Builders of assembly and handling machines need to shift and place workpieces along a straight line using the compressed air they already have. Plain air cylinders only stop at their ends. These users want a pneumatic linear drive axis that carries the load on its own guided slide and reports where it is, so that a separate proportional valve and controller can stop it anywhere.

The axis lies horizontally indoors, on clean, unlubricated air. It runs all day and should need no routine greasing of its air parts. If the controller fails to slow the slide at the end of a move, the axis must absorb the blow at the speeds below. Hoses normally go to both ends, but some machines can reach only one. No cable may travel with the slide. It is a mid-priced industrial component: cost matters, but not ahead of life.

| Target or limit | Value |
|---|---|
| Yearly volume | 400 |
| Stroke | 300 mm |
| Air supply | 6 bar, 8 bar at most |
| Usable thrust, both ways, 6 bar | 1,680 N |
| Payload | 180 kg |
| Static load pressing on the slide | 15,000 N |
| Speed at 6 bar | 3 m/s with up to 5 kg; 0.75 m/s with 180 kg |
| Position signal | absolute, whole stroke, 0.02 mm resolution |
| Encoder | IP65, 24 V DC, CAN, five-pin M12 plug |
| Size without cable | 900 × 170 × 175 mm |
| Mass | 35 kg |
| Air ports | G3/8, for 10 mm tube |
| Existing feet | M10 at three corners of a 97 mm square, each end |
| Existing tooling | M6 under 9 H7 centring bores, 4 × 2 on a 40 mm grid; M8 90 mm apart across, 100 and 170 mm along |

**Design reasoning**

**What the thrust and the stops ask for**

With a tenth lost to friction, 1,680 N needs 1,870 N at the piston. A 63 mm bore gives 0.6 × 3,117 mm² = 1,870 N. The next standard size down, 50 mm, gives 1,178 N and fails. At 8 bar the structure sees 2,494 N.

The stops are the harder case. I allow about 10 kg for the moving parts, to be weighed. With 5 kg at 3 m/s the slide brings ½ × 15 × 9 = 68 J. The air keeps pushing over the 29 mm of braking and adds 1,870 × 0.029 = 54 J. That makes 122 J. With 180 kg at 0.75 m/s it is 53 + 54 = 107 J. A bought M24 absorber rated at 130 J covers the energy of the second, and of the first only if the moving parts weigh no more than 2 × (130 − 54) / 3² − 5 = 11.9 kg. Its mean force is up to 130 / 0.029 = 4.5 kN.

**Getting the force out of the cylinder**

| Option | Result |
|---|---|
| Rod cylinder beside a guide | A 20 mm rod leaves 0.9 × 0.6 × 2,803 = 1,514 N on the return: too little at this bore |
| Rodless, magnetic coupling | No slot to seal, but an overload slips the coupling and lets the load run free |
| Rodless, slotted barrel | Equal force both ways and a positive link; the slot must be sealed |

I take the slotted barrel. The rail occupies the top, so the slot goes to the front. A horizontal slot would put the piston's lug 72 mm below the screws that join the driver to the slide. Leaning the slot 30° upward cuts that lever to 40 mm.

**A slot that opens and closes as the piston passes**

A polyurethane wedge closes the slot from inside, in a 45° vee, so air pressure seats it. Between the piston's two seals it dips 17.5 mm and runs under the yoke's bridge. An outer strip keeps dirt out and rises 12 mm over the yoke's head. Acetal guides part the bands and keep the 8 mm web off the walls of the 10 mm slot.

At 8 bar the air pushes the slot's sides apart with 0.8 × 63 = 50 N per mm of barrel. If all of that moment fell on the thinnest wall under the bore, 12.9 mm at a groove's corner, bending would be 50 × 38 / (12.9² / 6) = 69 MPa, about a third of the alloy's yield. The back stays solid, and the only large hollow lies under the rail.

**Piston, yoke and a joint that floats**

The thrust leaves the lug 71 mm from the bore's axis: 2,494 × 0.071 = 177 N m at 8 bar. Wear rings 232 mm apart take it with 760 N each. The piston is two halves lapped inside the yoke. Two 10 mm pins pass through both halves, so they act as one beam.

The lug stands 18 mm to one side, to clear the outer strip, so the thrust also twists the web. Shear is 2,494 × 18 / (0.312 × 80 × 8²) = 28 MPa, under a fifth of 6061-T6's yield in shear. It reverses with the thrust, so fatigue at the web's fillets has to be worked out before release.

The bore and the guide cannot be perfectly parallel. The lug therefore pushes on brass blocks in the driver, free across the stroke, with 0.2 mm of play along it. Eight thrust faces placed within ±0.02 mm keep that play between 0.04 and 0.36 mm.

**Guide and end stops**

Two narrow rails would need aligning with each other. One wide 69 mm rail with two bought runner blocks, 173 mm apart, needs one seat and one shoulder. The static load, centred on the slide, gives 7.5 kN a block against a rating of 29.8 kN. A stop acts 69.5 mm in front of the rail's centreline and adds 4,500 × 69.5 / 173 = 1.8 kN a block.

Steel sleeves round the absorbers end the travel 1 mm before the absorbers bottom. They meet stainless plates on the driver.

**Reading position without a moving cable**

A read head on the slide would drag a cable. A magnetostrictive wire fixed to the barrel, with magnets on the driver, does not. The chosen core measures 225 mm in a 341 mm housing, so a second magnet, 75 mm along an arm, covers the last 75 mm of stroke. A 300 mm core would also fit on the barrel and save the arm. I accept the extra magnet for the shorter housing.

**Materials and processes at 400 a year**

| Pieces | Material | Process |
|---|---|---|
| Barrel | 6063-T6 | Extruded; slot opened before the seats and bore are finished; hard anodised |
| Yoke, driver | 6061-T6 | Extruded, then milled |
| Driver cover, encoder housings | 6063-T6 | Extruded, drilled, anodised |
| Caps | 6061-T6 | Milled from block in three set-ups, anodised |
| Piston halves | 6061-T6 | Turned, milled, hard anodised |
| Slide | Steel C45 | Milled, nickel plated |
| Stop sleeves | Steel C45 | Turned, nose hardened |
| Stop plates; band clamps | 304; S235 | Laser cut |
| Couplers | Brass C360 | Milled |
| Wear rings; band guides, shoes | Acetal | Turned; milled |

Opening the slot releases stress and the section springs, so every accurate surface is cut afterwards. Rail, blocks, absorbers, seals, bands, fittings and sensor core are bought.

**Air and wiring**

Each cap has a G3/8 port in its end face. A 9 mm passage along the barrel joins the near chamber to a side port in the far cap. With the far cap's other side port, both hoses can come from one end. Unused ports are plugged. One fixed cable leaves the encoder.

**Assembly and service**

The rail goes on first. The inner band is laid in the open yoke, the piston halves are pinned in under it, and all of it enters the greased barrel together. Blocks, slide, outer strip and driver follow, then the band clamps, encoder and caps. Absorbers and sleeves go on after the caps, so they can be changed without opening the cylinder. A new inner band means removing the caps and the driver and drawing the piston.

**Check against the brief**

| Target | Verdict |
|---|---|
| 300 mm stroke | Met, between the sleeves |
| 1,680 N | 1,683 N if friction stays within a tenth; to be tested |
| 8 bar | Barrel bending of 69 MPa is a third of yield; fatigue of the hard-anodised bore and of the yoke's web still to be calculated; band leakage to be tested |
| 180 kg | Met with the load centred: 883 N a block of 29,800 N; high or overhung loads to be tested |
| 15,000 N | Guide has a factor of 4 with the load centred; off-centre loads, barrel and cap joints to be tested |
| 3 m/s and 0.75 m/s | At 6 bar the energy is within the absorbers' 130 J with 180 kg; with 5 kg that hangs on weighing the moving parts, and above 11.9 kg a stronger absorber is needed. With 180 kg the thrust raises the effective mass to 2 × 107 / 0.75² = 380 kg, and they are made for 10 to 200 kg, so that stop is not met. Before release for heavy payloads, a harder absorber made for 380 kg has to be found and tested; the size limit lets it be (900 − 798) / 2 = 51 mm longer. The stop at 3 m/s has an effective mass of only 2 × 122 / 3² = 27 kg, so it also has to be settled whether one absorber can serve both stops or each payload gets its own. Air must pass the 8 mm fitting at 3 × (63/8)² = 186 m/s, so 3 m/s is to be tested |
| Position, 0.02 mm | Whole stroke covered; telling the two magnets apart at power-up, for an absolute signal, and resolution to be tested |
| 24 V, CAN, M12 | Supply and plug met; CAN signal to be tested |
| IP65 | Gaskets and gland fitted; to be tested |
| Size | Met: 798 × 149.5 × 156.5 mm, within 900 × 170 × 175 mm |
| Mass | 29.7 kg estimated, of 35 kg: met, to be weighed |
| Ports, feet, tooling patterns | Met as drawn: G3/8 with 10 mm fittings; three M10 on a 97 mm square; M6 under 9 H7 bores, 4 × 2 at 40 mm; M8 at 90 mm across, 100 and 170 mm along |
| No moving cable; hoses from one end | Met |
| Running all day, greased for life | Grease and the wear of bands, seals and wear rings to be tested |
| Cost at 400 a year | Not costed; needs quotes before release |

Weak spots:
- **8 bar:** 5 kg at 3 m/s brings 68 + 72 = 140 J, too much for the absorber, and 180 kg at 0.75 m/s an effective mass of 2 × (53 + 72) / 0.75² = 444 kg, too much even for the harder one. With a supply above 6 bar, the machine's builder therefore fits a regulator, locked at 6 bar, ahead of the proportional valve. The manual demands it.
- **Run-away:** full thrust over the whole stroke does 1,870 × 0.3 = 561 J. A machine that can run away needs stops of its own. Every axis is sold with a manual that calls for them and gives this energy.
- **Reversal:** the lug's play is felt when thrust changes direction, though the magnets sit on the driver and read its true place. Whether the controller settles across that play is to be tested.
- **Second magnet:** it passes over the sensor's pickup, which relies on a screen. That has to be proved before release; if the signal suffers, the 300 mm core with one magnet must replace this one.
- **No brake:** a vented axis does not hold its load. It lies level, so the load does not drop, but it can be pushed along; the manual warns of this.

The model still has the absorbers made for 10 to 200 kg.

design.py (build123d, millimetres) builds the pieces and their assembly, and ends with product, the parts list, where each made piece names the folder of its shop programs. Its other words: bodies: what moves as one, the first standing still; joins: how the copies of a body hold; joints: a tree, each at 0 in the pose drawn; flexible: thin and springy; stops: copies that meet at the end of a range; followers: pushed along until they touch; cables: drawn only; order: each copy with the way it comes from, and how far; show: about six seconds of the product at work; stands: false if it is held, hung or bolted down; mounted: what a wall, door or bench holds; bends: pressed aside as the other moves; carries: the load of its use; yearly: how many are made in a year; spec: the ratings, loads, sizes and flows of such a product; drives: what moves each axis; tools: tool points with their payload; tolerances: datums, sizes and fits that matter, by piece. Part 1 of 2:

FILE: design.py
"""Rodless pneumatic linear axis: 63 mm bore, 300 mm stroke, ball guide, shock absorbers and displacement encoder."""
import math

from build123d import *


# Sections are drawn as (y, z). Pieces along the slot have their own frame: x along the barrel, y across the slot, z from the bore's axis out through the slot.
BORE = 63
BORE_Z = 56
STROKE = 300
SLIDE_X = 20
SLOT_ANGLE = 30  # above the horizontal
PITCH = {2: 0.4, 3: 0.5, 4: 0.7, 5: 0.8, 6: 1, 8: 1.25, 10: 1.5}  # ISO 261 coarse
CLEAR = {2: 2.4, 3: 3.4, 4: 4.5, 6: 6.6, 8: 9}  # ISO 273 medium
SINK = {2: 4.2, 4: 8, 6: 11, 8: 15}  # counterbores for ISO 4762 heads
G38, G38_PITCH, G38_CORE = 16.66, 1.337, 15.08  # ISO 228 G3/8; its core is drilled 19/32 inch
CENTRING_D, CENTRING_DEPTH = 9, 2.1  # H7, for 9 mm centring sleeves
LEAD_IN = 0.5
BOND = 0.1  # play of a seat that is bonded with epoxy

# Barrel
BARREL_L = STROKE + 312
BARREL_HALF = 51
BARREL_BOTTOM, BARREL_TOP = 9, 105
BARREL_R = 4
SLOT_FACE = 51.5  # the leaning face, from the bore's axis
SLOT_W = 10
SEAT_R, SEAT_FLANK = 35, 6  # the sealing band's seat: a vee of 45 degrees a side, from the slot's walls at this radius out into the bore
BORE_CHAMFER, BORE_LEAD, BORE_LEAD_L = 1, 0.35, 3  # a chamfer and a cone that let the seals in
GROOVE_Z = 37
GROOVE_NECK, GROOVE_LIP, GROOVE_W, GROOVE_DEPTH = 4.5, 2, 8.5, 5.5
BACK_GROOVE_Z = (GROOVE_Z, 96)
SWITCH_NECK, SWITCH_LIP, SWITCH_W = 5.3, 1.2, 6.6  # the back grooves: T-slot 8; the lower one lies over the piston's magnets, for drop-in cylinder switches up to 5.1 wide, and the upper takes their cables
BOTTOM_GROOVE_Y = (-20, 20)
BARREL_WALL, HOLLOW_Y, HOLLOW_Z = 5, (0, 25), 82  # one hollow under the rail; the back is solid, since the air bends it and would open the slot
SHOULDER_H = 2.5  # the rail's reference edge
PASSAGE_D, PASSAGE = 9, (-37.5, 39.5)  # air along the barrel
TIE_Y, TIE_Z = 33, 30.5
TIES = [(TIE_Y, BORE_Z + TIE_Z), (TIE_Y, BORE_Z - TIE_Z), (-TIE_Y, BORE_Z - TIE_Z), (-19, 94)]  # cap screws
TIE_L, TIE_SINK, TIE_THREAD = 55, 8.5, 22
CAP_PIN, CAP_PIN_D, CAP_PIN_L = (36, 98), 6, 20  # clocks each cap to the rail's seat
CAP_PIN_SEAT, CAP_PIN_SLIP, CAP_PIN_DEPTH = 5.98, 6.02, 11.5  # for m6: pressed into the cap, free in the barrel

# Guide: wide profile rail, size 35, with two runner blocks
GUIDE_Y = 12.5
RAIL_L, RAIL_W, RAIL_H = BARREL_L - 1, 69, 19
RAIL_PITCH, RAIL_ROWS, RAIL_COUNT = 80, 40, 8
RAIL_SINK, RAIL_THREAD = 9, 11.5
RAIL_STRIP_W, RAIL_STRIP_T = 60, 0.3
RAIL_HOLES = [((i - (RAIL_COUNT - 1) / 2) * RAIL_PITCH, GUIDE_Y + s * RAIL_ROWS / 2) for i in range(RAIL_COUNT) for s in (-1, 1)]
GUIDE_H, BLOCK_GAP = 35, 4
BLOCK_X, BLOCK_L, BLOCK_STEEL, BLOCK_W = 86.5, 103, 80, 100
BLOCK_HOLES = [(sx * 25, sy * 38) for sx in (-1, 1) for sy in (-1, 1)]
BLOCK_THREAD = 8
NIPPLE_H, BLOCK_END_SCREWS, BLOCK_END_SINK = 27, [(-42, 22), (42, 22)], 3.5

# End caps
CAP_T, CAP_H, CAP_FRONT, CAP_BACK = 44, 150, -73, 66
CAP_R, CAP_EDGE = 2, 0.8
CAP_X = BARREL_L / 2
SPIGOT_D, SPIGOT_L, SPIGOT_LEAD = BORE - 0.15, 12, 1
RING_D, RING_CORD = 58, 3  # O-ring on the spigot
RING_AT, RING_W = 4, 4  # its groove
PASSAGE_RING_D, PASSAGE_CORD, PASSAGE_SEAT = 10, 2, 1.5
RECESS_Y, RECESS_Z = (-64, 38), (30.5, 141)
RECESS_DEEP, RECESS_LOW, RECESS_OVER_PORT = 19, 12, 8.5  # the two shallow floors cover the air ways
RECESS_R, PORT_WEB = 3.5, 13.5
RIB_AT, RIB_R, RIB_W = (28, 25.5), 73.5, 7.5
BOSS_R, PORT_BOSS_R, ABSORBER_ROOM_R = 11.5, 19, 14
END_PORT_Z, END_SPOT_D, END_SPOT, END_THREAD = 50, 30, 8, 10.5
FOOT_SQUARE, FOOT_Z, FOOT_THREAD = 97, 67.5, 18
FOOT_HOLES = [(sy * FOOT_SQUARE / 2, FOOT_Z + sz * FOOT_SQUARE / 2) for sy, sz in ((1, 1), (1, -1), (-1, -1))]
CAP_CENTRING, CAP_CENTRING_THREAD = [(52.5, FOOT_Z), (0, 15), (0, 134.5)], 8
PORT_X = 25  # from the cap's inner face
NEAR_PORTS, FAR_PORTS = (PASSAGE[1],), (PASSAGE[1], 70.5)
PORT_SPOT_D, PORT_SPOT, PORT_THREAD, PORT_COVER = 25, 4.5, 13, 12.5
CHAMBER_Y = -15  # where a side port turns into the chamber
SIDE_HOLE, SIDE_THREAD = (8, 51.5), 10  # M8, from the inner face and the floor
INNER_DEEP, INNER_RIM, INNER_R = 14, 6, 5
INNER_TOP_Z, INNER_RIB_Y, INNER_MID_Z, INNER_LOW_Z = 107, (-32, -38), (60, 108), 45
ANCHOR_ROOM_W, ANCHOR_ROOM_R = 34, 62

# Shock absorbers, M24 x 1.5
ABSORBER = (-57, 131.5)
ABSORBER_D, ABSORBER_PITCH, ABSORBER_STROKE, ABSORBER_L = 24, 1.5, 30, 114
ABSORBER_RESERVE = 1  # of its stroke is left when the stop plate lands on the sleeve
TAIL_AF, TAIL_L = 22, 24  # spanner flats, by which it is set
ROD_D, BUFFER_D, BUFFER_L = 8, 20, 18
NUT_AF, NUT_H = 30, 8
SLEEVE_D, SLEEVE_NOSE, SLEEVE_AF, SLEEVE_EDGE = 30, 18, 27, 1
SLEEVE_GROOVE_W, SLEEVE_GROOVE_D, SLEEVE_THREAD = 2, 26.8, 17

# Slide
SLIDE_L, SLIDE_W, SLIDE_T = 280, 106, 16.5  # it passes the stop sleeves with 1.5 to spare
SLIDE_Z = BARREL_TOP + GUIDE_H
SLIDE_TOP, SLIDE_FRONT = SLIDE_Z + SLIDE_T, GUIDE_Y - SLIDE_W / 2
FRONT_SKIRT, BACK_SKIRT = 10.5, 24
SKIRT_PLAY = 0.3  # at the front; the back skirt is the runner blocks' reference edge
SLIDE_SINK = 8.1
GRID = 40
GRID_HOLES = [((i - 1.5) * GRID, s * GRID / 2) for i in range(4) for s in (-1, 1)]
LOAD_HOLES = [(sx * x, sy * 45) for x in (50, 85) for sx in (-1, 1) for sy in (-1, 1)]
SLIDE_SCREWS = [(s * BLOCK_X + x, y) for s in (-1, 1) for x, y in BLOCK_HOLES]
GRID_THREAD, LOAD_THREAD = 11, 11

# Driver
DRIVER_L, DRIVER_FRONT, DRIVER_BOTTOM, DRIVER_TOP, DRIVER_R = 230, -80, 72, 156, 4
STOP_T, COVER_T, COVER_LIP_Y, SEAM = 6.35, 2.5, -57, 0.3
CORE_L = DRIVER_L - 2 * STOP_T
CORE_FRONT, CORE_BOTTOM, CORE_TOP = DRIVER_FRONT + COVER_T + 0.2, DRIVER_BOTTOM + COVER_T, DRIVER_TOP - COVER_T - 0.2
CORE_HOLLOW = (-71, -47, 124, 138)
CHANNEL_W, CHANNEL_R = 23, 66  # way of the cover strip
JOIN_Z, JOIN_SCREWS, JOIN_DOWELS = 146, (-74, -15, 15, 74), (-35, 35)  # driver to slide
JOIN_SINK, JOIN_THREAD, DOWEL_D, DOWEL_L, DOWEL_DEPTH = 11, 11.5, 8, 50, 16
DOWEL_SEAT, DOWEL_SLIP = 7.98, 8.02  # for m6: pressed into the slide, free in the driver
STOP_SCREWS, STOP_THREAD, STOP_CLEAR, CSK_D = [(-48, 147), (-72, 109.5)], 11, 2, 9.2
UNDER_Y, COVER_SCREWS, HOLDER_SCREWS, UNDER_THREAD = -68.5, (-90, 90), (-4, 6), 9  # at one end of the stroke or the other each clears the encoder
STOP_X = DRIVER_L / 2 + STROKE / 2  # faces of the stop sleeves
SLEEVE_L = CAP_X - NUT_H - STOP_X

# Piston and yoke
# The thrust leaves the lug 71 from the bore's axis: 132 N m at 6 bar. Both pins pass both halves, so the piston is one beam; each wear ring takes 570 N, or 0.5 MPa.
# Bore, seals, wear rings, ramps, both bands and the lug are greased for life at assembly (lithium soap, NLGI 2; friction 0.08), since the air carries no oil.
PISTON_D, HALF_L, NOSE_D, NOSE_EDGE = 61.5, 140, 60, 1.5
BLADE_W, BLADE_TO, LAP_PLAY, LAP_END = 26, 85, 0.1, 0.5  # inside the yoke each half is half the blade's width, and laps the other
SEAL_AT, SEAL_W, SEAL_ID = 129.5, 7.5, 53
WEAR_AT, WEAR_W, WEAR_T, WEAR_D, WEAR_GAP, WEAR_PLAY = 105, 22, 1.55, BORE - 0.15, 2, 0.2
WEAR_LEAD, WEAR_LEAD_L = 0.8, 1.5  # its edges begin under the piston's surface, and lead the band home
RAMP_W, RAMP_CROWN, RAMP_PLAY, LIP_ROOM = 14, 25, 0.05, 0.7  # a crowned rib carries the band by its thick middle; its lips hang free
PIN_D, PIN_SEAT, PIN_SLIP, PIN_L, PIN_X = 10, 9.98, 10.02, 55, 28  # m6: pressed into the yoke, free in the halves
SWITCH_MAGNET_D, SWITCH_MAGNET_H, SWITCH_MAGNET_SEAT, SWITCH_MAGNET_FLOOR = 10, 10, 10.1, 19
SWITCH_MAGNET_X = WEAR_AT + (WEAR_W + WEAR_PLAY) / 2  # shut in by the wear ring
YOKE_L, YOKE_R, YOKE_LEG, YOKE_BRIDGE, WEB_T = 80, 30.5, 14, 22, 8
YOKE_PLAY = 0.5  # on the blades, between legs that stay as extruded
WEB_ROOT_R, WEB_HEAD_R = 5, 2  # the thrust twists the web to and fro; its root fillets lie in the band's empty seat
HEAD_R, LUG_Y, LUG_R, LUG_L = (53, 60), (13, 23), 75, 78
COUPLER_L, COUPLER_W, COUPLER_R, COUPLER_FLOAT = 14, 12, (61, 81), 0.5  # one block at each end of the lug; too long to go into the pocket crosswise
COUPLER_PLAY = 0.2  # along the stroke, on the lug; brass grows with heat nearly as aluminium does
POCKET_L = LUG_L + COUPLER_PLAY + 2 * COUPLER_L
THRUST_FACE_PLACE = 0.02  # plus or minus, on each thrust face of lug, coupler and pocket
POCKET_R = 3.3
COUPLER_Y, COUPLER_SCREW_X, COUPLER_THREAD = sum(LUG_Y) / 2, (POCKET_L - COUPLER_L) / 2, 11.2
GUIDE_L, GUIDE_W, GUIDE_SCREW_R, GUIDE_FOOT, GUIDE_NOTCH, GUIDE_THREAD = 34, SLOT_W - 0.5, 42, 10, 8, 11.5
KEEL_W, GUIDE_PLAY = 7, 0.3  # the keels run between the ribs of both bands
SHOE_FROM, SHOE_W, SHOE_SCREW_X, SHOE_GRIP, SHOE_THREAD, SHOE_PLAY = 72, 22, 94, 5, 8.5, 0.3

BAND_OVER = 12  # past each end of the barrel
BAND_W, BAND_BACK, RIB_TOP = 20.3, 35.5, 39  # a wedge 4 thick of 54 Shore D: 8 bar lifts its middle by 0.1, or 0.3 at 60 C, and the piston seal follows 0.5
RIB_IN, RIB_T, RIB_LEAN, RIB_LEAD = 7.6, 1, 0.6, 0.6  # the ribs of both bands lean out and spring against the slot's walls; the air presses the wedge into its seat
BAND_DIP, BAND_FLAT, BAND_SEATED = 17.5, 42, 107
BAND_LIP = math.sqrt((BORE / 2) ** 2 - (BAND_W / 2) ** 2)
STRIP_W, STRIP_T, STRIP_RIB = 21, 1.2, 3
STRIP_LIFT, STRIP_FLAT, STRIP_SEATED = 12, 45, 100
ANCHOR_W, ANCHOR_IN, ANCHOR_SCREW_X, ANCHOR_SCREW_R, ANCHOR_THREAD = 9.2, 10, 6, 42, 4.8
ANCHOR_BODY = (RIB_TOP + 0.2, SLOT_FACE - STRIP_RIB - 0.2)
CLAMP_T, CLAMP_R, STRIP_CLAMP_W, SQUEEZE = 3.04, (35.6, 48), 20, 0.2

# Encoder; its section is drawn from the barrel's flank at the groove
ENC_FROM, ENC_SEAM, ENC_TO = -137, 140, 204
ENC_W, ENC_H, ENC_BULGE, ENC_R, ENC_OFF = 32, 20, 1.5, 1.5, 0.7
HOOK_T, HOOK_DROP, HOOK_W, HEEL_H = 2.4, 1.7, 2.2, 2  # passes the groove's neck and drops behind its lower lip
ENC_COVER_T, GASKET_T, GASKET_GAP = 4, 0.5, 0.4
ENC_START = ENC_FROM + ENC_COVER_T + GASKET_GAP
ENC_L, ENC_HEAD_L = ENC_SEAM - ENC_START, ENC_TO - ENC_COVER_T - ENC_SEAM - GASKET_GAP
ENC_SCREWS, ENC_SINK, ENC_THREAD = [(y, s * 6.5) for y in (-4, -27.5) for s in (-1, 1)], 2, 6.5
ROOM_Y, ROOM_W, ROOM_H, WING_W, WING_H = -16, 17, 16, 24.4, 8  # the wings clear J1, a JST GH socket 4.35 high
FIN_T, FIN_H, FIN_CUT, SET_Z = 4, 9, 24, -14.5  # carries the set screws
ENC_SET_X, HEAD_SET_X = (45, 235), (12, 47)
WAVE_AT, WAVE_D, PICKUP_D, PICKUP_L, BUSH_L = (-11.5, 4), 4, 7, 12, 12
# The housing has room for 225 of measuring length, so two magnets share the stroke: the first is read from the far stop to 75 short of the near one, the second from there on.
# The echoes' spacing tells them apart, and the pickup's screen keeps out the second magnet where it passes over.
MEASURED, NULL_ZONE, DEAD_ZONE = 225, 36, 57
PICKUP_X, WAVE_L = STROKE / 2 + NULL_ZONE, NULL_ZONE + MEASURED + DEAD_ZONE
BOARD_L, BOARD_W, BOARD_T, BOARD_PLAY = 52.5, 26.6, 1, 0.3
BOARD_X, BOARD_Z = ENC_SEAM + BUSH_L / 2 + 0.5 + BOARD_L / 2, -1.8  # only its bare edges touch the housing, and its lamps lie behind the light pipes
CABLE_SOCKET, WAVE_SOCKET = (16.5, -6), (-0.5, -0.8)  # J1 and J2, from the middle of the board
LAMP_X, LAMP_D, LAMP_DEPTH, LAMP_HOLE = (16.4, 21.9), 2.5, 2.4, 5
GLAND_Y, GLAND_D, GLAND_PITCH, GLAND_THREAD, GLAND_L, CABLE_D = -22, 8, 1, 8, 14, 4.5
GLAND_BOSS_D, GLAND_X = 12, ENC_TO - ENC_COVER_T + GLAND_THREAD  # the boss gives the gland its length of thread
TAB_L, TAB_TOP, TAB_T, TAB_FOOT, TAB_EDGE = 20, 97, 3.5, 5.5, 2
HOLDER_TO, HOLDER_Y, HOLDER_GRIP, AIR_GAP = 12, (-75, -52.5), 7.5, 2.5  # the block under the driver
HOLDER_BOTTOM = GROOVE_Z + ENC_H / 2 + AIR_GAP
ARM_W, ARM_R = 12, 6.5  # a square arm carries the second magnet, behind the driver's lower edge
MAGNET_X, MAGNET_Y, POTTING = (0, STROKE - MEASURED), HOLDER_Y[1] - ARM_W / 2, 0.5
MAGNETS = ((6, 3, HOLDER_BOTTOM), (10, 10, DRIVER_BOTTOM - ARM_W))  # across, high, and the face that takes it; each gives 11 mT at the wire
PLUG_AT = (575, -96, 10)

UP, DOWN = (Align.CENTER, Align.CENTER, Align.MIN), (Align.CENTER, Align.CENTER, Align.MAX)
SIN, COS = math.sin(math.radians(SLOT_ANGLE)), math.cos(math.radians(SLOT_ANGLE))
SLOT = Location((0, 0, BORE_Z), (90 - SLOT_ANGLE, 0, 0))
ENCODER = Location((0, -BARREL_HALF, GROOVE_Z))
TO_LEFT, TO_RIGHT, TO_FRONT, TO_BACK, TO_FLOOR = (0, -90, 0), (0, 90, 0), (90, 0, 0), (-90, 0, 0), (180, 0, 0)  # turns that point +z that way
ENDS = ((-1, TO_LEFT), (1, TO_RIGHT))  # near, far


def on_slot(across, out):
    """A point of the slot's frame as (y, z)."""
    return across * SIN - out * COS, BORE_Z + across * COS + out * SIN


def span(u0, u1, v0, v1, radius=0):
    """A rectangle between two pairs of limits."""
    with BuildSketch() as sketch:
        with Locations(((u0 + u1) / 2, (v0 + v1) / 2)):
            if radius:
                RectangleRounded(abs(u1 - u0), abs(v1 - v0), radius)
            else:
                Rectangle(abs(u1 - u0), abs(v1 - v0))
    return sketch.sketch


def outline(*points):
    """A polygon through the points, face up."""
    turn = sum(a[0] * b[1] - b[0] * a[1] for a, b in zip(points, points[1:] + points[:1]))
    with BuildSketch() as sketch:
        Polygon(*(points if turn > 0 else points[::-1]), align=None)
    return sketch.sketch


def both_sides(*points):
    """The points of a section's right half, and their mirror images."""
    return [*points, *((-u, v) for u, v in reversed(points))]


def near(sketch, *points):
    return [sketch.vertices().sort_by_distance((*p, 0))[0] for p in points]


def corners(sketch):
    """The vertices at which an outline has a kink."""
    kinks = []
    for vertex in sketch.vertices():
        ways = [e.tangent_at(k) for e in sketch.edges() for k in (0, 1) if (e @ k - Vector(vertex)).length < 1e-4]
        if abs(ways[0].dot(ways[1])) < 0.999:
            kinks.append(vertex)
    return kinks


def turned(*points):
    """A solid of revolution about z from (radius, z) points."""
    with BuildPart() as solid:
        with BuildSketch(Plane.XZ):
            add(outline(*points))
        revolve(axis=Axis.Z)
    return solid.part


def drilled(d, depth, mouth=0):
    """A blind hole toward -z with the drill's point, and a lead-in if asked for."""
    lip = [(d / 2 + mouth, 0), (d / 2, -mouth)] if mouth else [(d / 2, 0)]
    return turned((0, 0), *lip, (d / 2, -depth), (0, -depth - d / 2 / math.tan(math.radians(59))))


def tap_drill(d):
    return math.ceil(round((d - PITCH[d]) * 10, 3)) / 10


def drill_depth(depth, pitch):
    return depth + 1.6 * pitch


def tapped(d, depth, pitch=None, core=None):
    """A blind thread toward -z with its tapping hole."""
    pitch, core = pitch or PITCH[d], core or tap_drill(d)
    floor = drill_depth(depth, pitch)
    return turned((0, 0), (d / 2, 0), (d / 2, -depth), (core / 2, -depth), (core / 2, -floor), (0, -floor - core / 2 / math.tan(math.radians(59))))


def s_bend(x0, x1, level, rise, off=0):
    """Start, middle and end of two equal arcs that go from level + rise at x0 to level at x1, offset by off."""
    angle = 2 * math.atan(rise / (x1 - x0))
    return (x0, level + rise + off), ((x0 + x1) / 2 + off * math.sin(angle), level + rise / 2 + off * math.cos(angle)), (x1, level + off)


def band_bend(r):
    """The way of the sealing band's fibre that is seated at r."""
    return s_bend(BAND_FLAT, BAND_SEATED, SEAT_R, -BAND_DIP, r - SEAT_R)


def strip_bend(r):
    return s_bend(STRIP_FLAT, STRIP_SEATED, SLOT_FACE, STRIP_LIFT, r - SLOT_FACE)


def below(bend, x0, x1, floor):
    """The area between a band's way and the level floor, from x0 to x1."""
    a, m, b = bend
    with BuildSketch() as sketch:
        with BuildLine():
            TangentArc(a, m, tangent=(1, 0))
            TangentArc(b, m, tangent=(-1, 0))
            Polyline(b, (x1, b[1]), (x1, floor), (x0, floor), (x0, a[1]), a)
        make_face()
    face = sketch.face()
    return face if face.normal_at().Z > 0 else -face


def laid_band(section, bend):
    """A band as it lies in the axis: seated from each end, and led round the yoke where the slide stands."""
    a, m, b = bend
    end = CAP_X + BAND_OVER
    with BuildPart() as band:
        with BuildLine(Plane.XZ) as way:
            for s in (-1, 1):
                pa, pm, pb = ((SLIDE_X + s * x, r) for x, r in (a, m, b))
                TangentArc(pa, pm, tangent=(s, 0))
                TangentArc(pb, pm, tangent=(-s, 0))
                Line(pb, (s * end, b[1]))
            Line((SLIDE_X - a[0], a[1]), (SLIDE_X + a[0], a[1]))
        with BuildSketch(Plane.YZ.offset(-end)):
            add(section)
        sweep(path=way.wire())
    return band.part


# ---------------------------------------------------------------- barrel and bands

def t_slot(neck, lip, width):
    return outline(*both_sides((neck / 2, -1), (neck / 2, lip), (width / 2, lip), (width / 2, GROOVE_DEPTH)))


def barrel_section(bore=BORE, stock=0, bridge=0):
    """As extruded it carries stock on the rail's seat and shoulder, the slot's walls and the band's seat, and a bridge closes the slot."""
    top = BARREL_TOP + stock
    knee = BORE_Z + (SLOT_FACE - BARREL_HALF * COS) / SIN
    brow = ((top - BORE_Z) * SIN - SLOT_FACE) / COS
    edge = GUIDE_Y + RAIL_W / 2 - stock
    wall = SLOT_W / 2 - stock
    with BuildSketch() as hollow:
        add(span(*HOLLOW_Y, HOLLOW_Z, BARREL_TOP - BARREL_WALL))
        with Locations((0, BORE_Z)):
            Circle(BORE / 2 + BARREL_WALL, mode=Mode.SUBTRACT)
        fillet(corners(hollow), 2)
    with BuildSketch() as section:
        add(outline((-BARREL_HALF, BARREL_BOTTOM), (BARREL_HALF, BARREL_BOTTOM), (BARREL_HALF, BARREL_TOP + SHOULDER_H), (edge, BARREL_TOP + SHOULDER_H), (edge, top), (brow, top), (-BARREL_HALF, knee)))
        fillet(section.vertices().group_by(Axis.Y)[0], BARREL_R)
        fillet(near(section, (-BARREL_HALF, knee), (BARREL_HALF, BARREL_TOP + SHOULDER_H)), 1.5)
        with Locations((0, BORE_Z)):
            Circle(bore / 2, mode=Mode.SUBTRACT)
        slot = both_sides((wall + SEAT_FLANK, SEAT_R - SEAT_FLANK), (wall, SEAT_R), (wall, SLOT_FACE - bridge if bridge else SLOT_FACE + 1))
        add(outline(*(on_slot(*p) for p in slot)), mode=Mode.SUBTRACT)
        with Locations(Location((-BARREL_HALF, GROOVE_Z), -90), *(Location((y, BARREL_BOTTOM)) for y in BOTTOM_GROOVE_Y)):
            add(t_slot(GROOVE_NECK, GROOVE_LIP, GROOVE_W), mode=Mode.SUBTRACT)
        with Locations(*(Location((BARREL_HALF, z), 90) for z in BACK_GROOVE_Z)):
            add(t_slot(SWITCH_NECK, SWITCH_LIP, SWITCH_W), mode=Mode.SUBTRACT)
        add(hollow.sketch, mode=Mode.SUBTRACT)
        with Locations(PASSAGE):
            Circle(PASSAGE_D / 2, mode=Mode.SUBTRACT)
        with Locations(*TIES):
            Circle(tap_drill(8) / 2, mode=Mode.SUBTRACT)
    return section.sketch


def make_barrel():
    with BuildPart() as barrel:
        with BuildSketch(Plane.YZ):
            add(barrel_section())
        extrude(amount=CAP_X, both=True)
        for s, way in ENDS:
            with Locations(Location((s * CAP_X, 0, BORE_Z), way)):
                Cone(BORE / 2, BORE / 2 + BORE_LEAD, BORE_LEAD_L, align=DOWN, mode=Mode.SUBTRACT)
                Cone(BORE / 2 - BORE_CHAMFER, BORE / 2 + BORE_CHAMFER, 2 * BORE_CHAMFER, align=DOWN, mode=Mode.SUBTRACT)
            with Locations(*(Location((s * CAP_X, y, z), way) for y, z in TIES)):
                Hole(8 / 2, TIE_THREAD)
            with Locations(Location((s * CAP_X, *CAP_PIN), way)):
                add(drilled(CAP_PIN_SLIP, CAP_PIN_DEPTH, LEAD_IN), mode=Mode.SUBTRACT)
        with Locations(*((x, y, BARREL_TOP) for x, y in RAIL_HOLES)):
            add(tapped(6, RAIL_THREAD), mode=Mode.SUBTRACT)
    return barrel.part


def rib(root, tip):
    """Round one rib of a band, from its outer root to its inner one."""
    inner, lead = RIB_IN / 2, math.copysign(RIB_LEAD, tip - root)
    return [(inner + RIB_T, root), (inner + RIB_T + RIB_LEAN, tip - lead), (inner + RIB_T + RIB_LEAN - RIB_LEAD, tip), (inner + RIB_LEAN, tip), (inner, root)]


def band_section():
    """Its flanks lie in the vee, so its width needs no fit; each lip runs out to a feather edge at the bore, and leaves no groove under the piston seals and O-rings."""
    flank = lambda across: (across, SEAT_R + SLOT_W / 2 - across)
    with BuildSketch() as section:
        add(outline(*both_sides((BAND_W / 2, BAND_LIP - 1), flank(BAND_W / 2), flank(RIB_IN / 2 + RIB_T), *rib(BAND_BACK, RIB_TOP))))
        Circle(BORE / 2, mode=Mode.SUBTRACT)
    return section.sketch


def make_sealing_band():
    return laid_band(band_section(), band_bend(SEAT_R))


def strip_section():
    return outline(*both_sides((STRIP_W / 2 - 0.5, SLOT_FACE + STRIP_T), (STRIP_W / 2, SLOT_FACE + STRIP_T - 0.5), (STRIP_W / 2, SLOT_FACE), *rib(SLOT_FACE, SLOT_FACE - STRIP_RIB)))


def make_cover_strip():
    with BuildPart() as strip:
        add(laid_band(strip_section(), strip_bend(SLOT_FACE)))
        with Locations(*((s * (CAP_X + ANCHOR_SCREW_X), 0, SLOT_FACE) for s in (-1, 1))):
            Hole(CLEAR[3] / 2, 2 * STRIP_T)
    return strip.part


def anchor_section():
    low, high = ANCHOR_BODY
    return outline(*both_sides((RIB_IN / 2, BAND_BACK), (RIB_IN / 2, low), (ANCHOR_W / 2, low), (ANCHOR_W / 2, high), (RIB_IN / 2, high), (RIB_IN / 2, SLOT_FACE)))


def make_band_anchor():
    """Stands in the slot's end, with x = 0 on the barrel's end face; its tongues lie between the ribs of both bands."""
    with BuildPart() as anchor:
        with BuildSketch(Plane.YZ.offset(-ANCHOR_IN)):
            add(anchor_section())
        extrude(amount=ANCHOR_IN + BAND_OVER)
        with Locations(Location((ANCHOR_SCREW_X, 0, ANCHOR_SCREW_R), TO_FRONT)):
            Hole(CLEAR[4] / 2)
        with Locations((ANCHOR_SCREW_X, 0, SLOT_FACE)):
            add(tapped(3, ANCHOR_THREAD), mode=Mode.SUBTRACT)
    return anchor.part


def band_clamp_outline():
    with BuildSketch() as plate:
        add(span(-ANCHOR_SCREW_X, BAND_OVER - ANCHOR_SCREW_X, CLAMP_R[0] - ANCHOR_SCREW_R, CLAMP_R[1] - ANCHOR_SCREW_R, 1))
        Circle(CLEAR[4] / 2, mode=Mode.SUBTRACT)
    return plate.sketch


def make_band_clamp():
    """Presses one rib of the sealing band against the anchor, and bears on the barrel's end."""
    with BuildPart() as clamp:
        with BuildSketch():
            add(band_clamp_outline())
        extrude(amount=CLAMP_T)
    return clamp.part


def strip_clamp_outline():
    with BuildSketch() as plate:
        RectangleRounded(BAND_OVER - 1, STRIP_CLAMP_W, 2)
        Circle(CLEAR[3] / 2, mode=Mode.SUBTRACT)
    return plate.sketch


def make_strip_clamp():
    with BuildPart() as clamp:
        with BuildSketch():
            add(strip_clamp_outline())
        extrude(amount=CLAMP_T)
    return clamp.part


# ---------------------------------------------------------------- end caps

def cap_outline():
    return span(CAP_FRONT, CAP_BACK, 0, CAP_H, CAP_R)


def upper_recess(floor=RECESS_Z[0]):
    """The recess round the absorber, outside the curved rib, down to the height floor."""
    y, z = CAP_CENTRING[-1]
    with BuildSketch() as recess:
        add(span(*RECESS_Y, floor, RECESS_Z[1]))
        with Locations(ABSORBER):
            Circle(ABSORBER_ROOM_R)
        with Locations(RIB_AT):
            Circle(RIB_R, mode=Mode.SUBTRACT)
        with Locations(TIES[3]):
            Circle(BOSS_R, mode=Mode.SUBTRACT)
        add(span(y - CENTRING_D, y + CENTRING_D, z - CENTRING_D, z + 3 * CENTRING_D, CENTRING_D - 0.5), mode=Mode.SUBTRACT)
        fillet(corners(recess), RECESS_R)
    return recess.sketch


def lower_recess(deep=False):
    """The recess round the end port, inside the curved rib; behind the port it is as deep as the upper one."""
    with BuildSketch() as recess:
        add(span(PORT_WEB if deep else RECESS_Y[0], RECESS_Y[1], RECESS_Z[0], RECESS_Z[1]))
        with Locations(RIB_AT):
            Circle(RIB_R - RIB_W, mode=Mode.INTERSECT)
        with Locations(*TIES[:3]):
            Circle(BOSS_R, mode=Mode.SUBTRACT)
        with Locations((0, END_PORT_Z)):
            Circle(PORT_BOSS_R, mode=Mode.SUBTRACT)
        add(span(-PORT_WEB, PORT_WEB, 0, END_PORT_Z), mode=Mode.SUBTRACT)
        fillet(corners(recess), RECESS_R)
    return recess.sketch


def inner_recesses():
    """Three pockets round the barrel's seat; the middle one takes the band anchor."""
    with BuildSketch() as middle:
        half = ANCHOR_ROOM_W / 2
        add(outline(*(on_slot(*p) for p in both_sides((half, BORE / 4), (half, ANCHOR_ROOM_R)))))
        add(span(CAP_FRONT + INNER_RIM, INNER_RIB_Y[1], *INNER_MID_Z))
        with Locations((0, BORE_Z)):
            Circle(SPIGOT_D / 2, mode=Mode.SUBTRACT)
        fillet(corners(middle), INNER_R)
    with BuildSketch() as recesses:
        add(middle.sketch)
        add(span(INNER_RIB_Y[0], CAP_BACK - INNER_RIM, INNER_TOP_Z, CAP_H - INNER_RIM, INNER_R))
        add(span(CAP_FRONT + INNER_RIM, -BARREL_HALF - 2, INNER_RIM, INNER_LOW_Z, INNER_R))
    return recesses.sketch


def end_cap(ports):
    """The inner face lies on x = 0 and the spigot points to +x. The highest side port leads into the chamber, the lowest to the barrel's air passage."""
    outer = Plane.YZ.offset(-CAP_T)
    with BuildPart() as cap:
        with BuildSketch(outer):
            add(cap_outline())
        extrude(amount=CAP_T)
        chamfer(cap.edges().filter_by(Axis.X, reverse=True), CAP_EDGE)
        with Locations(Location((0, 0, BORE_Z), TO_RIGHT)):
            r, root = SPIGOT_D / 2, RING_D / 2
            add(turned((0, 0), (r, 0), (r, RING_AT), (root, RING_AT), (root, RING_AT + RING_W), (r, RING_AT + RING_W), (r, SPIGOT_L - SPIGOT_LEAD), (r - SPIGOT_LEAD, SPIGOT_L), (0, SPIGOT_L)))
        for recess, depth in ((upper_recess(), RECESS_OVER_PORT), (upper_recess(ports[-1] + PORT_COVER), RECESS_DEEP), (lower_recess(), RECESS_LOW), (lower_recess(True), RECESS_DEEP)):
            with BuildSketch(outer):
                add(recess)
            extrude(amount=depth, mode=Mode.SUBTRACT)
        with BuildSketch(Plane.YZ):
            add(inner_recesses())
        extrude(amount=-INNER_DEEP, mode=Mode.SUBTRACT)
        face = lambda spots, depth=0: [Location((depth - CAP_T, y, z), TO_LEFT) for y, z in spots]
        with Locations(*face(TIES)):
            CounterBoreHole(CLEAR[8] / 2, SINK[8] / 2, TIE_SINK)
        with Locations(*face(FOOT_HOLES)):
            add(tapped(10, FOOT_THREAD), mode=Mode.SUBTRACT)
        with Locations(*face(CAP_CENTRING)):
            Hole(CENTRING_D / 2, CENTRING_DEPTH)
            add(tapped(5, CAP_CENTRING_THREAD), mode=Mode.SUBTRACT)
        with Locations(*face([ABSORBER])):
            Hole(ABSORBER_D / 2)
        with Locations(*face([(0, END_PORT_Z)])):  # end port, G3/8
            Hole(END_SPOT_D / 2, END_SPOT)
            Hole(G38 / 2, END_SPOT + END_THREAD)
            Hole(G38_CORE / 2)
        for z in ports:  # side ports, G3/8
            reach = (CHAMBER_Y if z == ports[-1] else PASSAGE[0]) - CAP_FRONT
            with Locations(Location((-PORT_X, CAP_FRONT, z), TO_FRONT)):
                Hole(PORT_SPOT_D / 2, PORT_SPOT)
                add(tapped(G38, PORT_SPOT + PORT_THREAD, G38_PITCH, G38_CORE), mode=Mode.SUBTRACT)
                add(drilled(PASSAGE_D, reach + 2), mode=Mode.SUBTRACT)
        with Locations(Location((SPIGOT_L, CHAMBER_Y, ports[-1]), TO_RIGHT)):
            add(drilled(PASSAGE_D - 1, SPIGOT_L + PORT_X), mode=Mode.SUBTRACT)
        with Locations(Location((0, *PASSAGE), TO_RIGHT)):
            add(drilled(PASSAGE_D - 1, PORT_X), mode=Mode.SUBTRACT)
            Cylinder(PASSAGE_RING_D / 2 + PASSAGE_CORD, PASSAGE_SEAT, align=DOWN, mode=Mode.SUBTRACT)
        with Locations(Location((0, *CAP_PIN), TO_RIGHT)):
            add(drilled(CAP_PIN_SEAT, CAP_PIN_DEPTH, LEAD_IN), mode=Mode.SUBTRACT)
        with Locations(Location((-SIDE_HOLE[0], CAP_FRONT, SIDE_HOLE[1]), TO_FRONT)):
            add(tapped(8, SIDE_THREAD), mode=Mode.SUBTRACT)
    return cap.part


def make_near_cap():
    return end_cap(NEAR_PORTS)


def make_far_cap():
    with BuildPart() as cap:
        mirror(end_cap(FAR_PORTS), about=Plane.YZ)
    return cap.part


def make_stop_sleeve():
    """Its face on z = 0 ends the stroke; the absorber's buffer sinks into its bore."""
    r, groove, bore = SLEEVE_D / 2, SLEEVE_GROOVE_D / 2, (ABSORBER_D - ABSORBER_PITCH) / 2
    with BuildPart() as sleeve:
        with BuildSketch(Plane.XZ):
            add(outline((bore, 0), (r - SLEEVE_EDGE, 0), (r, SLEEVE_EDGE), (r, SLEEVE_L - LEAD_IN), (r - LEAD_IN, SLEEVE_L), (bore, SLEEVE_L)))
            with Locations((groove + r / 2, SLEEVE_NOSE + SLEEVE_GROOVE_W / 2)):
                SlotOverall(r, SLEEVE_GROOVE_W, mode=Mode.SUBTRACT)
        revolve(axis=Axis.Z)
        with Locations((0, 0, SLEEVE_L)):
            Hole(ABSORBER_D / 2, SLEEVE_THREAD)
        with Locations((0, 0, SLEEVE_NOSE + SLEEVE_GROOVE_W / 2)), PolarLocations(SLEEVE_AF / 2 + 2, 6, 30):  # spanner flats
            Box(4, SLEEVE_D, SLEEVE_L, align=UP, mode=Mode.SUBTRACT)
    return sleeve.part


# ---------------------------------------------------------------- piston

def ramp(r):
    """What lies under the way of the band's fibre r, seen across the slot."""
    return below(band_bend(r), -YOKE_L, WEAR_AT + WEAR_W / 2, -BORE)


def ramp_rib():
    """Crowned more than the band is hollow, so that its edges stay clear."""
    top = BORE / 2 - RAMP_PLAY
    a, m, b = band_bend(top)
    with BuildPart() as solid:
        with BuildLine(Plane.XZ) as way:
            Line((-YOKE_L, a[1]), a)
            TangentArc(a, m, tangent=(1, 0))
            TangentArc(b, m, tangent=(-1, 0))
            Line(b, (SEAL_AT, b[1]))
        with BuildSketch(Plane.YZ.offset(-YOKE_L)):
            with Locations((0, a[1] - RAMP_CROWN)):
                Circle(RAMP_CROWN)
            add(span(-RAMP_W / 2, RAMP_W / 2, a[1] - RAMP_W / 2, BORE), mode=Mode.INTERSECT)
        sweep(path=way.wire())
    return solid.part


def make_piston_half():
    """x = 0 is the middle of the yoke."""
    r, wear, seal, tip = PISTON_D / 2, WEAR_D / 2 - WEAR_T, SEAL_ID / 2, -YOKE_L / 2
    with BuildPart() as way:  # the room of the sealing band
        with BuildSketch(Plane.XZ):
            add(span(tip - 1, WEAR_AT + WEAR_W / 2, 0, BORE))
            add(ramp(BAND_LIP - LIP_ROOM), mode=Mode.SUBTRACT)
        extrude(amount=BORE / 2, both=True)
        add(ramp_rib(), mode=Mode.SUBTRACT)
    with BuildPart() as half:
        with Locations(Location((0, 0, 0), TO_RIGHT)):
            add(turned((0, tip), (r, tip), (r, WEAR_AT), (wear, WEAR_AT), (wear, WEAR_AT + WEAR_W + WEAR_PLAY), (r, WEAR_AT + WEAR_W + WEAR_PLAY), (r, SEAL_AT), (seal, SEAL_AT), (seal, SEAL_AT + SEAL_W),
                       (NOSE_D / 2, SEAL_AT + SEAL_W), (NOSE_D / 2, HALF_L - NOSE_EDGE), (NOSE_D / 2 - NOSE_EDGE, HALF_L), (0, HALF_L)))
        add(way.part, mode=Mode.SUBTRACT)
        with BuildSketch():  # the blade, and its lap between the yoke's legs
            for s in (-1, 1):
                add(span(tip - 1, BLADE_TO, s * BLADE_W / 2, s * BORE))
            add(span(tip - 1, YOKE_L / 2 + LAP_END, LAP_PLAY / 2, -BORE))
        extrude(amount=BORE, both=True, mode=Mode.SUBTRACT)
        with Locations(*(Location((s * PIN_X, 0, 0), TO_FRONT) for s in (-1, 1))):
            Hole(PIN_SLIP / 2)
        with Locations(Location((SWITCH_MAGNET_X, 0, -r), TO_FLOOR)):
            Hole(SWITCH_MAGNET_SEAT / 2, r - SWITCH_MAGNET_FLOOR)
    return half.part


def make_wear_ring():
    r = WEAR_D / 2
    with BuildPart() as ring:
        add(turned((r - WEAR_T, 0), (r - WEAR_LEAD, 0), (r, WEAR_LEAD_L), (r, WEAR_W - WEAR_LEAD_L), (r - WEAR_LEAD, WEAR_W), (r - WEAR_T, WEAR_W)))
        with BuildSketch():
            add(span(0, WEAR_D, -WEAR_GAP / 2, WEAR_GAP / 2))
        extrude(amount=WEAR_W, mode=Mode.SUBTRACT)
    return ring.part


def yoke_section(gap=BLADE_W + YOKE_PLAY):
    with BuildSketch() as section:
        Circle(YOKE_R)
        add(span(-BORE, BORE, -BORE, -YOKE_LEG), mode=Mode.SUBTRACT)
        add(span(-gap / 2, gap / 2, -BORE, YOKE_BRIDGE, 1.5), mode=Mode.SUBTRACT)
        web = WEB_T / 2
        add(outline((-web, YOKE_BRIDGE + 1), (web, YOKE_BRIDGE + 1), (web, HEAD_R[0]), (LUG_Y[1], HEAD_R[0]), (LUG_Y[1], LUG_R), (LUG_Y[0], LUG_R), (LUG_Y[0], HEAD_R[1]), (-web, HEAD_R[1])))
        fillet(near(section, (-web, YOKE_R), (web, YOKE_R)), WEB_ROOT_R)
        fillet(near(section, (web, HEAD_R[0])), WEB_HEAD_R)
        fillet(corners(section), 1)
    return section.sketch


def make_yoke():
    with BuildPart() as yoke:
        with BuildSketch(Plane.YZ):
            add(yoke_section())
        extrude(amount=YOKE_L / 2, both=True)
        with BuildSketch(Plane.XY.offset(LUG_R)):  # the lug's two thrust faces
            for s in (-1, 1):
                add(span(s * LUG_L / 2, s * YOKE_L, 0, BORE))
        extrude(amount=HEAD_R[1] - LUG_R, mode=Mode.SUBTRACT)
        with Locations(*(Location((s * PIN_X, 0, 0), TO_FRONT) for s in (-1, 1))):
            Hole(PIN_SEAT / 2)
        with Locations(Location((-YOKE_L / 2, 0, GUIDE_SCREW_R), TO_LEFT), Location((YOKE_L / 2, 0, GUIDE_SCREW_R), TO_RIGHT)):
            add(tapped(4, GUIDE_THREAD), mode=Mode.SUBTRACT)
    return yoke.part


def guide_outline(keels=False):
    """A wedge that parts the two bands ahead of the yoke and keeps its web off the slot's walls; forked for its screw."""
    x0, x1 = YOKE_L / 2, YOKE_L / 2 + GUIDE_L
    low, high = (BAND_BACK, SLOT_FACE) if keels else (RIB_TOP + GUIDE_PLAY, SLOT_FACE - STRIP_RIB - GUIDE_PLAY)
    with BuildSketch() as wedge:
        add(span(x0, x1, 0, LUG_R))
        add(below(strip_bend(high - GUIDE_PLAY), 0, HALF_L, 0), mode=Mode.INTERSECT)
        add(below(band_bend(low + GUIDE_PLAY), 0, HALF_L, -1), mode=Mode.SUBTRACT)
        add(span(x0 + GUIDE_FOOT, HALF_L, GUIDE_SCREW_R - GUIDE_NOTCH / 2 - 2, GUIDE_SCREW_R + GUIDE_NOTCH / 2 + 2, 2.5), mode=Mode.SUBTRACT)
        fillet(wedge.vertices().group_by(Axis.X)[-1], 1.5)
    return wedge.sketch


def make_band_guide():
    with BuildPart() as guide:
        with BuildSketch(Plane.XZ):
            add(guide_outline())
        extrude(amount=GUIDE_W / 2, both=True)
        with BuildSketch(Plane.XZ):
            add(guide_outline(keels=True))
        extrude(amount=KEEL_W / 2, both=True)
        with Locations(Location((YOKE_L / 2, 0, GUIDE_SCREW_R), TO_LEFT)):
            Hole(CLEAR[4] / 2, GUIDE_FOOT + 1)
    return guide.part


def coupler_outline():
    """Close on the lug along the stroke, and free across it."""
    with BuildSketch() as plate:
        add(span(-COUPLER_L / 2, COUPLER_L / 2, *COUPLER_R))
        chamfer(plate.vertices(), LEAD_IN)
    return plate.sketch


def make_coupler():
    """Pushed against its end of the driver's pocket while its screw is tightened; the thrust only ever presses it that way, so it never slides under the screw."""
    with BuildPart() as coupler:
        with BuildSketch(Plane.XZ):
            add(coupler_outline())
        extrude(amount=COUPLER_W / 2, both=True)
        with Locations((0, 0, COUPLER_R[1])):
            Hole(CLEAR[4] / 2)
    return coupler.part


# ---------------------------------------------------------------- slide and driver

def make_slide():
    """The seat of the runner blocks lies on z = 0."""
    half, front, back = SLIDE_W / 2, -BLOCK_W / 2 - SKIRT_PLAY, BLOCK_W / 2
    with BuildPart() as slide:
        with BuildSketch(Plane.YZ):
            add(outline((-half, SLIDE_T), (-half, -FRONT_SKIRT), (front, -FRONT_SKIRT), (front, 0), (back, 0), (back, -BACK_SKIRT), (half, -BACK_SKIRT), (half, SLIDE_T)))
        extrude(amount=SLIDE_L / 2, both=True)
        chamfer(slide.edges().group_by(Axis.Z)[-1], LEAD_IN)
        with Locations((0, 0, SLIDE_T)):
            with Locations(*SLIDE_SCREWS):
                CounterBoreHole(CLEAR[8] / 2, SINK[8] / 2, SLIDE_SINK, SLIDE_T)
            with Locations(*GRID_HOLES):
                Hole(CENTRING_D / 2, CENTRING_DEPTH)
                add(tapped(6, GRID_THREAD), mode=Mode.SUBTRACT)
            with Locations(*LOAD_HOLES):
                add(tapped(8, LOAD_THREAD), mode=Mode.SUBTRACT)
        with Locations(*(Location((x, -half, JOIN_Z - SLIDE_Z), TO_FRONT) for x in JOIN_SCREWS)):
            add(tapped(6, JOIN_THREAD), mode=Mode.SUBTRACT)
        with Locations(*(Location((x, -half, JOIN_Z - SLIDE_Z), TO_FRONT) for x in JOIN_DOWELS)):
            add(drilled(DOWEL_SEAT, DOWEL_DEPTH, LEAD_IN), mode=Mode.SUBTRACT)
    return slide.part


def driver_section(back=SLIDE_FRONT):
    with BuildSketch() as section:
        add(span(CORE_FRONT, back, CORE_BOTTOM, CORE_TOP))
        fillet(section.vertices().group_by(Axis.X)[0], DRIVER_R - COVER_T + 0.5)
        add(outline(*(on_slot(*p) for p in both_sides((CHANNEL_W / 2, 0), (CHANNEL_W / 2, CHANNEL_R)))), mode=Mode.SUBTRACT)
        add(span(*CORE_HOLLOW, 3), mode=Mode.SUBTRACT)
    return section.sketch


def coupler_pocket():
    """Seen along the slot's direction; open to the strip's channel. Its reliefs lie in the long sides, so that the thrust faces back the coupler's whole width."""
    x, y1 = POCKET_L / 2, COUPLER_Y + COUPLER_W / 2 + COUPLER_FLOAT
    y0 = y1 - COUPLER_W - 2 * COUPLER_FLOAT - 0.5
    with BuildSketch() as pocket:
        add(span(-x, x, y0, y1))
        with Locations(*((s * (x - POCKET_R), (y0 + y1) / 2) for s in (-1, 1))):
            SlotCenterToCenter(y1 - y0, 2 * POCKET_R, rotation=90)
    return pocket.sketch


def make_driver():
    slot = Plane(SLOT)
    with BuildPart() as driver:
        with BuildSketch(Plane.YZ):
            add(driver_section())
        extrude(amount=CORE_L / 2, both=True)
        with BuildSketch(slot.offset(COUPLER_R[1])):
            add(coupler_pocket())
        extrude(amount=-COUPLER_R[1], mode=Mode.SUBTRACT)
        with Locations(*(Location((x, CORE_FRONT, JOIN_Z), TO_FRONT) for x in JOIN_SCREWS)):
            CounterBoreHole(CLEAR[6] / 2, SINK[6] / 2, JOIN_SINK)
        with Locations(*(Location((x, CORE_FRONT, JOIN_Z), TO_FRONT) for x in JOIN_DOWELS)):
            CounterSinkHole(DOWEL_SLIP / 2, DOWEL_D / 2 + LEAD_IN, counter_sink_angle=90)
        with Locations(*(Location((s * CORE_L / 2, y, z), way) for s, way in ENDS for y, z in STOP_SCREWS)):
            add(tapped(4, STOP_THREAD), mode=Mode.SUBTRACT)
        with Locations(*(Location((x, UNDER_Y, CORE_BOTTOM), TO_FLOOR) for x in COVER_SCREWS + HOLDER_SCREWS)):
            add(tapped(4, UNDER_THREAD), mode=Mode.SUBTRACT)
        with Locations(*(SLOT * Location((s * SHOE_SCREW_X, 0, CHANNEL_R), TO_FLOOR) for s in (-1, 1))):
            add(tapped(4, SHOE_THREAD), mode=Mode.SUBTRACT)
        with Locations(*(SLOT * Location((s * COUPLER_SCREW_X, COUPLER_Y, COUPLER_R[1]), TO_FLOOR) for s in (-1, 1))):
            add(tapped(4, COUPLER_THREAD), mode=Mode.SUBTRACT)
    return driver.part


def cover_section():
    with BuildSketch() as section:
        add(span(DRIVER_FRONT, 0, DRIVER_BOTTOM, DRIVER_TOP, DRIVER_R))
        add(span(DRIVER_FRONT + COVER_T, BORE, DRIVER_BOTTOM + COVER_T, DRIVER_TOP - COVER_T, DRIVER_R - COVER_T), mode=Mode.SUBTRACT)
        add(span(SLIDE_FRONT - SEAM, BORE, 0, 2 * DRIVER_TOP), mode=Mode.SUBTRACT)
        add(span(COVER_LIP_Y, BORE, 0, BARREL_TOP), mode=Mode.SUBTRACT)
        fillet(corners(section), 0.6)
    return section.sketch


def make_driver_cover():
    with BuildPart() as cover:
        with BuildSketch(Plane.YZ):
            add(cover_section())
        extrude(amount=CORE_L / 2 - SEAM, both=True)
        with Locations(*((x, UNDER_Y, DRIVER_BOTTOM) for x in COVER_SCREWS + HOLDER_SCREWS)):
            Hole(CLEAR[4] / 2, 2 * COVER_T)
    return cover.part


def stop_outline():
    with BuildSketch() as plate:
        add(span(DRIVER_FRONT, SLIDE_FRONT - SEAM, DRIVER_BOTTOM, DRIVER_TOP))
        fillet(plate.vertices().group_by(Axis.X)[0], DRIVER_R)
        add(outline(*(on_slot(*p) for p in both_sides((BORE, 0), (BORE, SLOT_FACE + STOP_CLEAR)))), mode=Mode.SUBTRACT)
        fillet(corners(plate), 1.5)
    return plate.sketch


def make_stop_plate():
    """Countersunk from both faces, so that one piece serves at either end."""
    with BuildPart() as plate:
        with BuildSketch(Plane.YZ):
            add(stop_outline())
        extrude(amount=STOP_T / 2, both=True)
        with Locations(*(Location((s * STOP_T / 2, y, z), way) for s, way in ENDS for y, z in STOP_SCREWS)):
            CounterSinkHole(CLEAR[4] / 2, CSK_D / 2, STOP_T, counter_sink_angle=90)
    return plate.part


def shoe_outline():
    with BuildSketch() as shoe:
        add(span(SHOE_FROM, CORE_L / 2 - 0.2, 0, CHANNEL_R))
        add(below(strip_bend(SLOT_FACE + STRIP_T + SHOE_PLAY), 0, HALF_L, -1), mode=Mode.SUBTRACT)
        fillet([shoe.vertices().group_by(Axis.X)[k].sort_by(Axis.Y)[0] for k in (0, -1)], 1.5)
    return shoe.sketch


def make_strip_shoe():
    """Presses the cover strip back into the slot behind the yoke."""
    with BuildPart() as shoe:
        with BuildSketch(Plane.XZ):
            add(shoe_outline())
        extrude(amount=SHOE_W / 2, both=True)
        with Locations(Location((SHOE_SCREW_X, 0, SLOT_FACE), TO_FLOOR)):
            CounterBoreHole(CLEAR[4] / 2, SINK[4] / 2, CHANNEL_R - SHOE_GRIP - SLOT_FACE)
    return shoe.part


def tab_section():
    front, foot = DRIVER_FRONT - TAB_T, DRIVER_BOTTOM - TAB_FOOT
    with BuildSketch() as section:
        add(outline((front, foot), (HOLDER_Y[0], foot), (HOLDER_Y[0], DRIVER_BOTTOM), (DRIVER_FRONT, DRIVER_BOTTOM), (DRIVER_FRONT, TAB_TOP), (front, TAB_TOP)))
        chamfer(near(section, (front, TAB_TOP)), TAB_EDGE)
    return section.sketch

def arm_outline():
    """Seen from the front: the block and the arm."""
    with BuildSketch() as arm:
        add(span(-TAB_L / 2, MAGNET_X[1] + ARM_W / 2 + 1, HOLDER_BOTTOM, DRIVER_BOTTOM))
        add(span(HOLDER_TO, CORE_L, 0, DRIVER_BOTTOM - ARM_W, ARM_R), mode=Mode.SUBTRACT)
    return arm.sketch


def make_magnet_holder():
    """The tab sets it square on the driver; the block and the arm each carry a magnet over the waveguide."""
    with BuildPart() as holder:
        with BuildSketch(Plane.YZ):
            add(tab_section())
        extrude(amount=TAB_L / 2, both=True)
        with BuildSketch(Plane.XY.offset(HOLDER_BOTTOM)):
            add(span(-TAB_L / 2, HOLDER_TO, *HOLDER_Y))
        extrude(amount=DRIVER_BOTTOM - HOLDER_BOTTOM)
        with BuildSketch(Plane.XZ.offset(-HOLDER_Y[1])):
            add(arm_outline())
        extrude(amount=ARM_W)
        with Locations(*(Location((x, UNDER_Y, HOLDER_BOTTOM), TO_FLOOR) for x in HOLDER_SCREWS)):
            CounterBoreHole(CLEAR[4] / 2, SINK[4] / 2, DRIVER_BOTTOM - HOLDER_GRIP - HOLDER_BOTTOM)
        for x, (d, high, face) in zip(MAGNET_X, MAGNETS):
            with Locations((x, MAGNET_Y, face)):
                Cylinder((d + BOND) / 2, high + POTTING, align=UP, mode=Mode.SUBTRACT)
    return holder.part


# ---------------------------------------------------------------- encoder

def encoder_outline():
    y, z = ENC_BULGE - ENC_W, ENC_H / 2
    with BuildSketch() as shape:
        with BuildLine():
            Polyline((y, -z), (-ENC_OFF, -z), (-ENC_OFF, z), (y, z))
            ThreePointArc((y, z), (-ENC_W, 0), (y, -z))
        make_face()
        fillet(shape.vertices().group_by(Axis.X)[0], ENC_R)
    return shape.sketch


def encoder_room():
    with BuildSketch() as room:
        with Locations((ROOM_Y, 0)):
            RectangleRounded(ROOM_W, ROOM_H, 1.5)
            Rectangle(WING_W, WING_H)
        add(span(ROOM_Y - BOARD_W / 2 - BOARD_PLAY, ROOM_Y + BOARD_W / 2 + BOARD_PLAY, BOARD_Z, BOARD_Z + BOARD_T + BOARD_PLAY))  # slots for the board
    return room.sketch


def encoder_section():
    with BuildSketch() as section:
        add(encoder_outline())
        add(span(-ENC_OFF - FIN_T, -ENC_OFF, -ENC_H / 2 - FIN_H, 0))
        add(span(-1, 0, ENC_H / 2 - HEEL_H, ENC_H / 2))  # the set screws rock the housing about this heel, and so draw the hook tight
        add(span(-1, GROOVE_LIP + 1, -GROOVE_NECK / 2, HOOK_T - GROOVE_NECK / 2))
        add(span(GROOVE_LIP, GROOVE_LIP + HOOK_W, -GROOVE_NECK / 2 - HOOK_DROP, HOOK_T - GROOVE_NECK / 2, 0.5))
        add(encoder_room(), mode=Mode.SUBTRACT)
    return section.sketch


def encoder_tube(length, set_screws, screwed_at, way):
    with BuildPart() as tube:
        with BuildSketch(Plane.YZ):
            add(encoder_section())
        extrude(amount=length)
        with Locations(*(Location((x, 0, SET_Z), TO_FRONT) for x in set_screws)):
            Hole(4 / 2, 2 * FIN_T)
        with Locations(*(Location((screwed_at, y, z), way) for y, z in ENC_SCREWS)):
            add(tapped(2, ENC_THREAD), mode=Mode.SUBTRACT)
    return tube.part


def make_encoder_profile():
    with BuildPart() as profile:
        add(encoder_tube(ENC_L, ENC_SET_X, 0, TO_LEFT))
        with BuildSketch(Plane.XY.offset(-ENC_H / 2)):
            add(span(-1, FIN_CUT, -2 * FIN_T, 1))
        extrude(amount=-FIN_H, mode=Mode.SUBTRACT)
    return profile.part


def make_encoder_head():
    with BuildPart() as head:
        add(encoder_tube(ENC_HEAD_L, HEAD_SET_X, ENC_HEAD_L, TO_RIGHT))
        with Locations(*(Location((x, -ENC_W, 0), TO_FRONT) for x in LAMP_X)):
            Hole((LAMP_D + BOND) / 2, LAMP_HOLE)
    return head.part


def encoder_lid(s, way):
    with BuildPart() as lid:
        with BuildSketch(Plane.YZ):
            add(encoder_outline())
        extrude(amount=s * ENC_COVER_T)
        with Locations(*(Location((s * ENC_COVER_T, y, z), way) for y, z in ENC_SCREWS)):
            CounterBoreHole(CLEAR[2] / 2, SINK[2] / 2, ENC_SINK)
    return lid.part


def make_encoder_end_cover():
    return encoder_lid(-1, TO_LEFT)


def make_encoder_cable_cover():
    with BuildPart() as cover:
        add(encoder_lid(1, TO_RIGHT))
        with Locations(Location((0, GLAND_Y, 0), TO_RIGHT)):
            Cylinder(GLAND_BOSS_D / 2, GLAND_THREAD, align=UP)
            Hole(GLAND_D / 2)  # M8 x 1
    return cover.part


def gasket_outline():
    with BuildSketch() as shape:
        add(encoder_outline())
        with Locations((ROOM_Y, 0)):
            RectangleRounded(ROOM_W, ROOM_H, 1.5, mode=Mode.SUBTRACT)
            Rectangle(WING_W, WING_H, mode=Mode.SUBTRACT)
        with Locations(*ENC_SCREWS):
            Circle(CLEAR[2] / 2, mode=Mode.SUBTRACT)
    return shape.sketch


def make_encoder_gasket():
    with BuildPart() as gasket:
        with BuildSketch(Plane.YZ):
            add(gasket_outline())
        extrude(amount=GASKET_T / 2, both=True)
    return gasket.part


def bush_outline():
    w, h = ROOM_W / 2 - BOND, ROOM_H / 2 - BOND
    return span(ROOM_Y - w, ROOM_Y + w, -h, h, 2)


def make_waveguide_holder():
    with BuildPart() as holder:
        with BuildSketch(Plane.YZ):
            add(bush_outline())
        extrude(amount=BUSH_L / 2, both=True)
        chamfer(holder.edges().filter_by(Axis.X, reverse=True), LEAD_IN)
        with Locations(Location((0, *WAVE_AT), TO_RIGHT)):
            Hole((WAVE_D + BOND) / 2)
    return holder.part


def make_encoder_board():
    with BuildPart() as board:
        with BuildSketch():
            Rectangle(BOARD_L, BOARD_W)
        extrude(amount=BOARD_T)
    return board.part


# ---------------------------------------------------------------- bought parts

def rail_section(play=0):
    w, h = RAIL_W / 2 + play, RAIL_H + play
    return outline(*both_sides((w, -play), (w, 5.5), (w - 3, 8.5), (w - 3, 10.5), (w, 13.5), (w, h - 3), (w - 3, h)))


def make_rail():
    with BuildPart() as rail:
        with BuildSketch(Plane.YZ):
            add(rail_section())
            add(span(-RAIL_STRIP_W / 2, RAIL_STRIP_W / 2, RAIL_H - RAIL_STRIP_T, RAIL_H), mode=Mode.SUBTRACT)
        extrude(amount=RAIL_L / 2, both=True)
        with Locations((0, 0, RAIL_H)), GridLocations(RAIL_PITCH, RAIL_ROWS, RAIL_COUNT, 2):
            CounterBoreHole(7 / 2, SINK[6] / 2, RAIL_SINK)
    return rail.part


def make_rail_strip():
    with BuildPart() as strip:
        Box(RAIL_L, RAIL_STRIP_W, RAIL_STRIP_T, align=DOWN)
    return strip.part
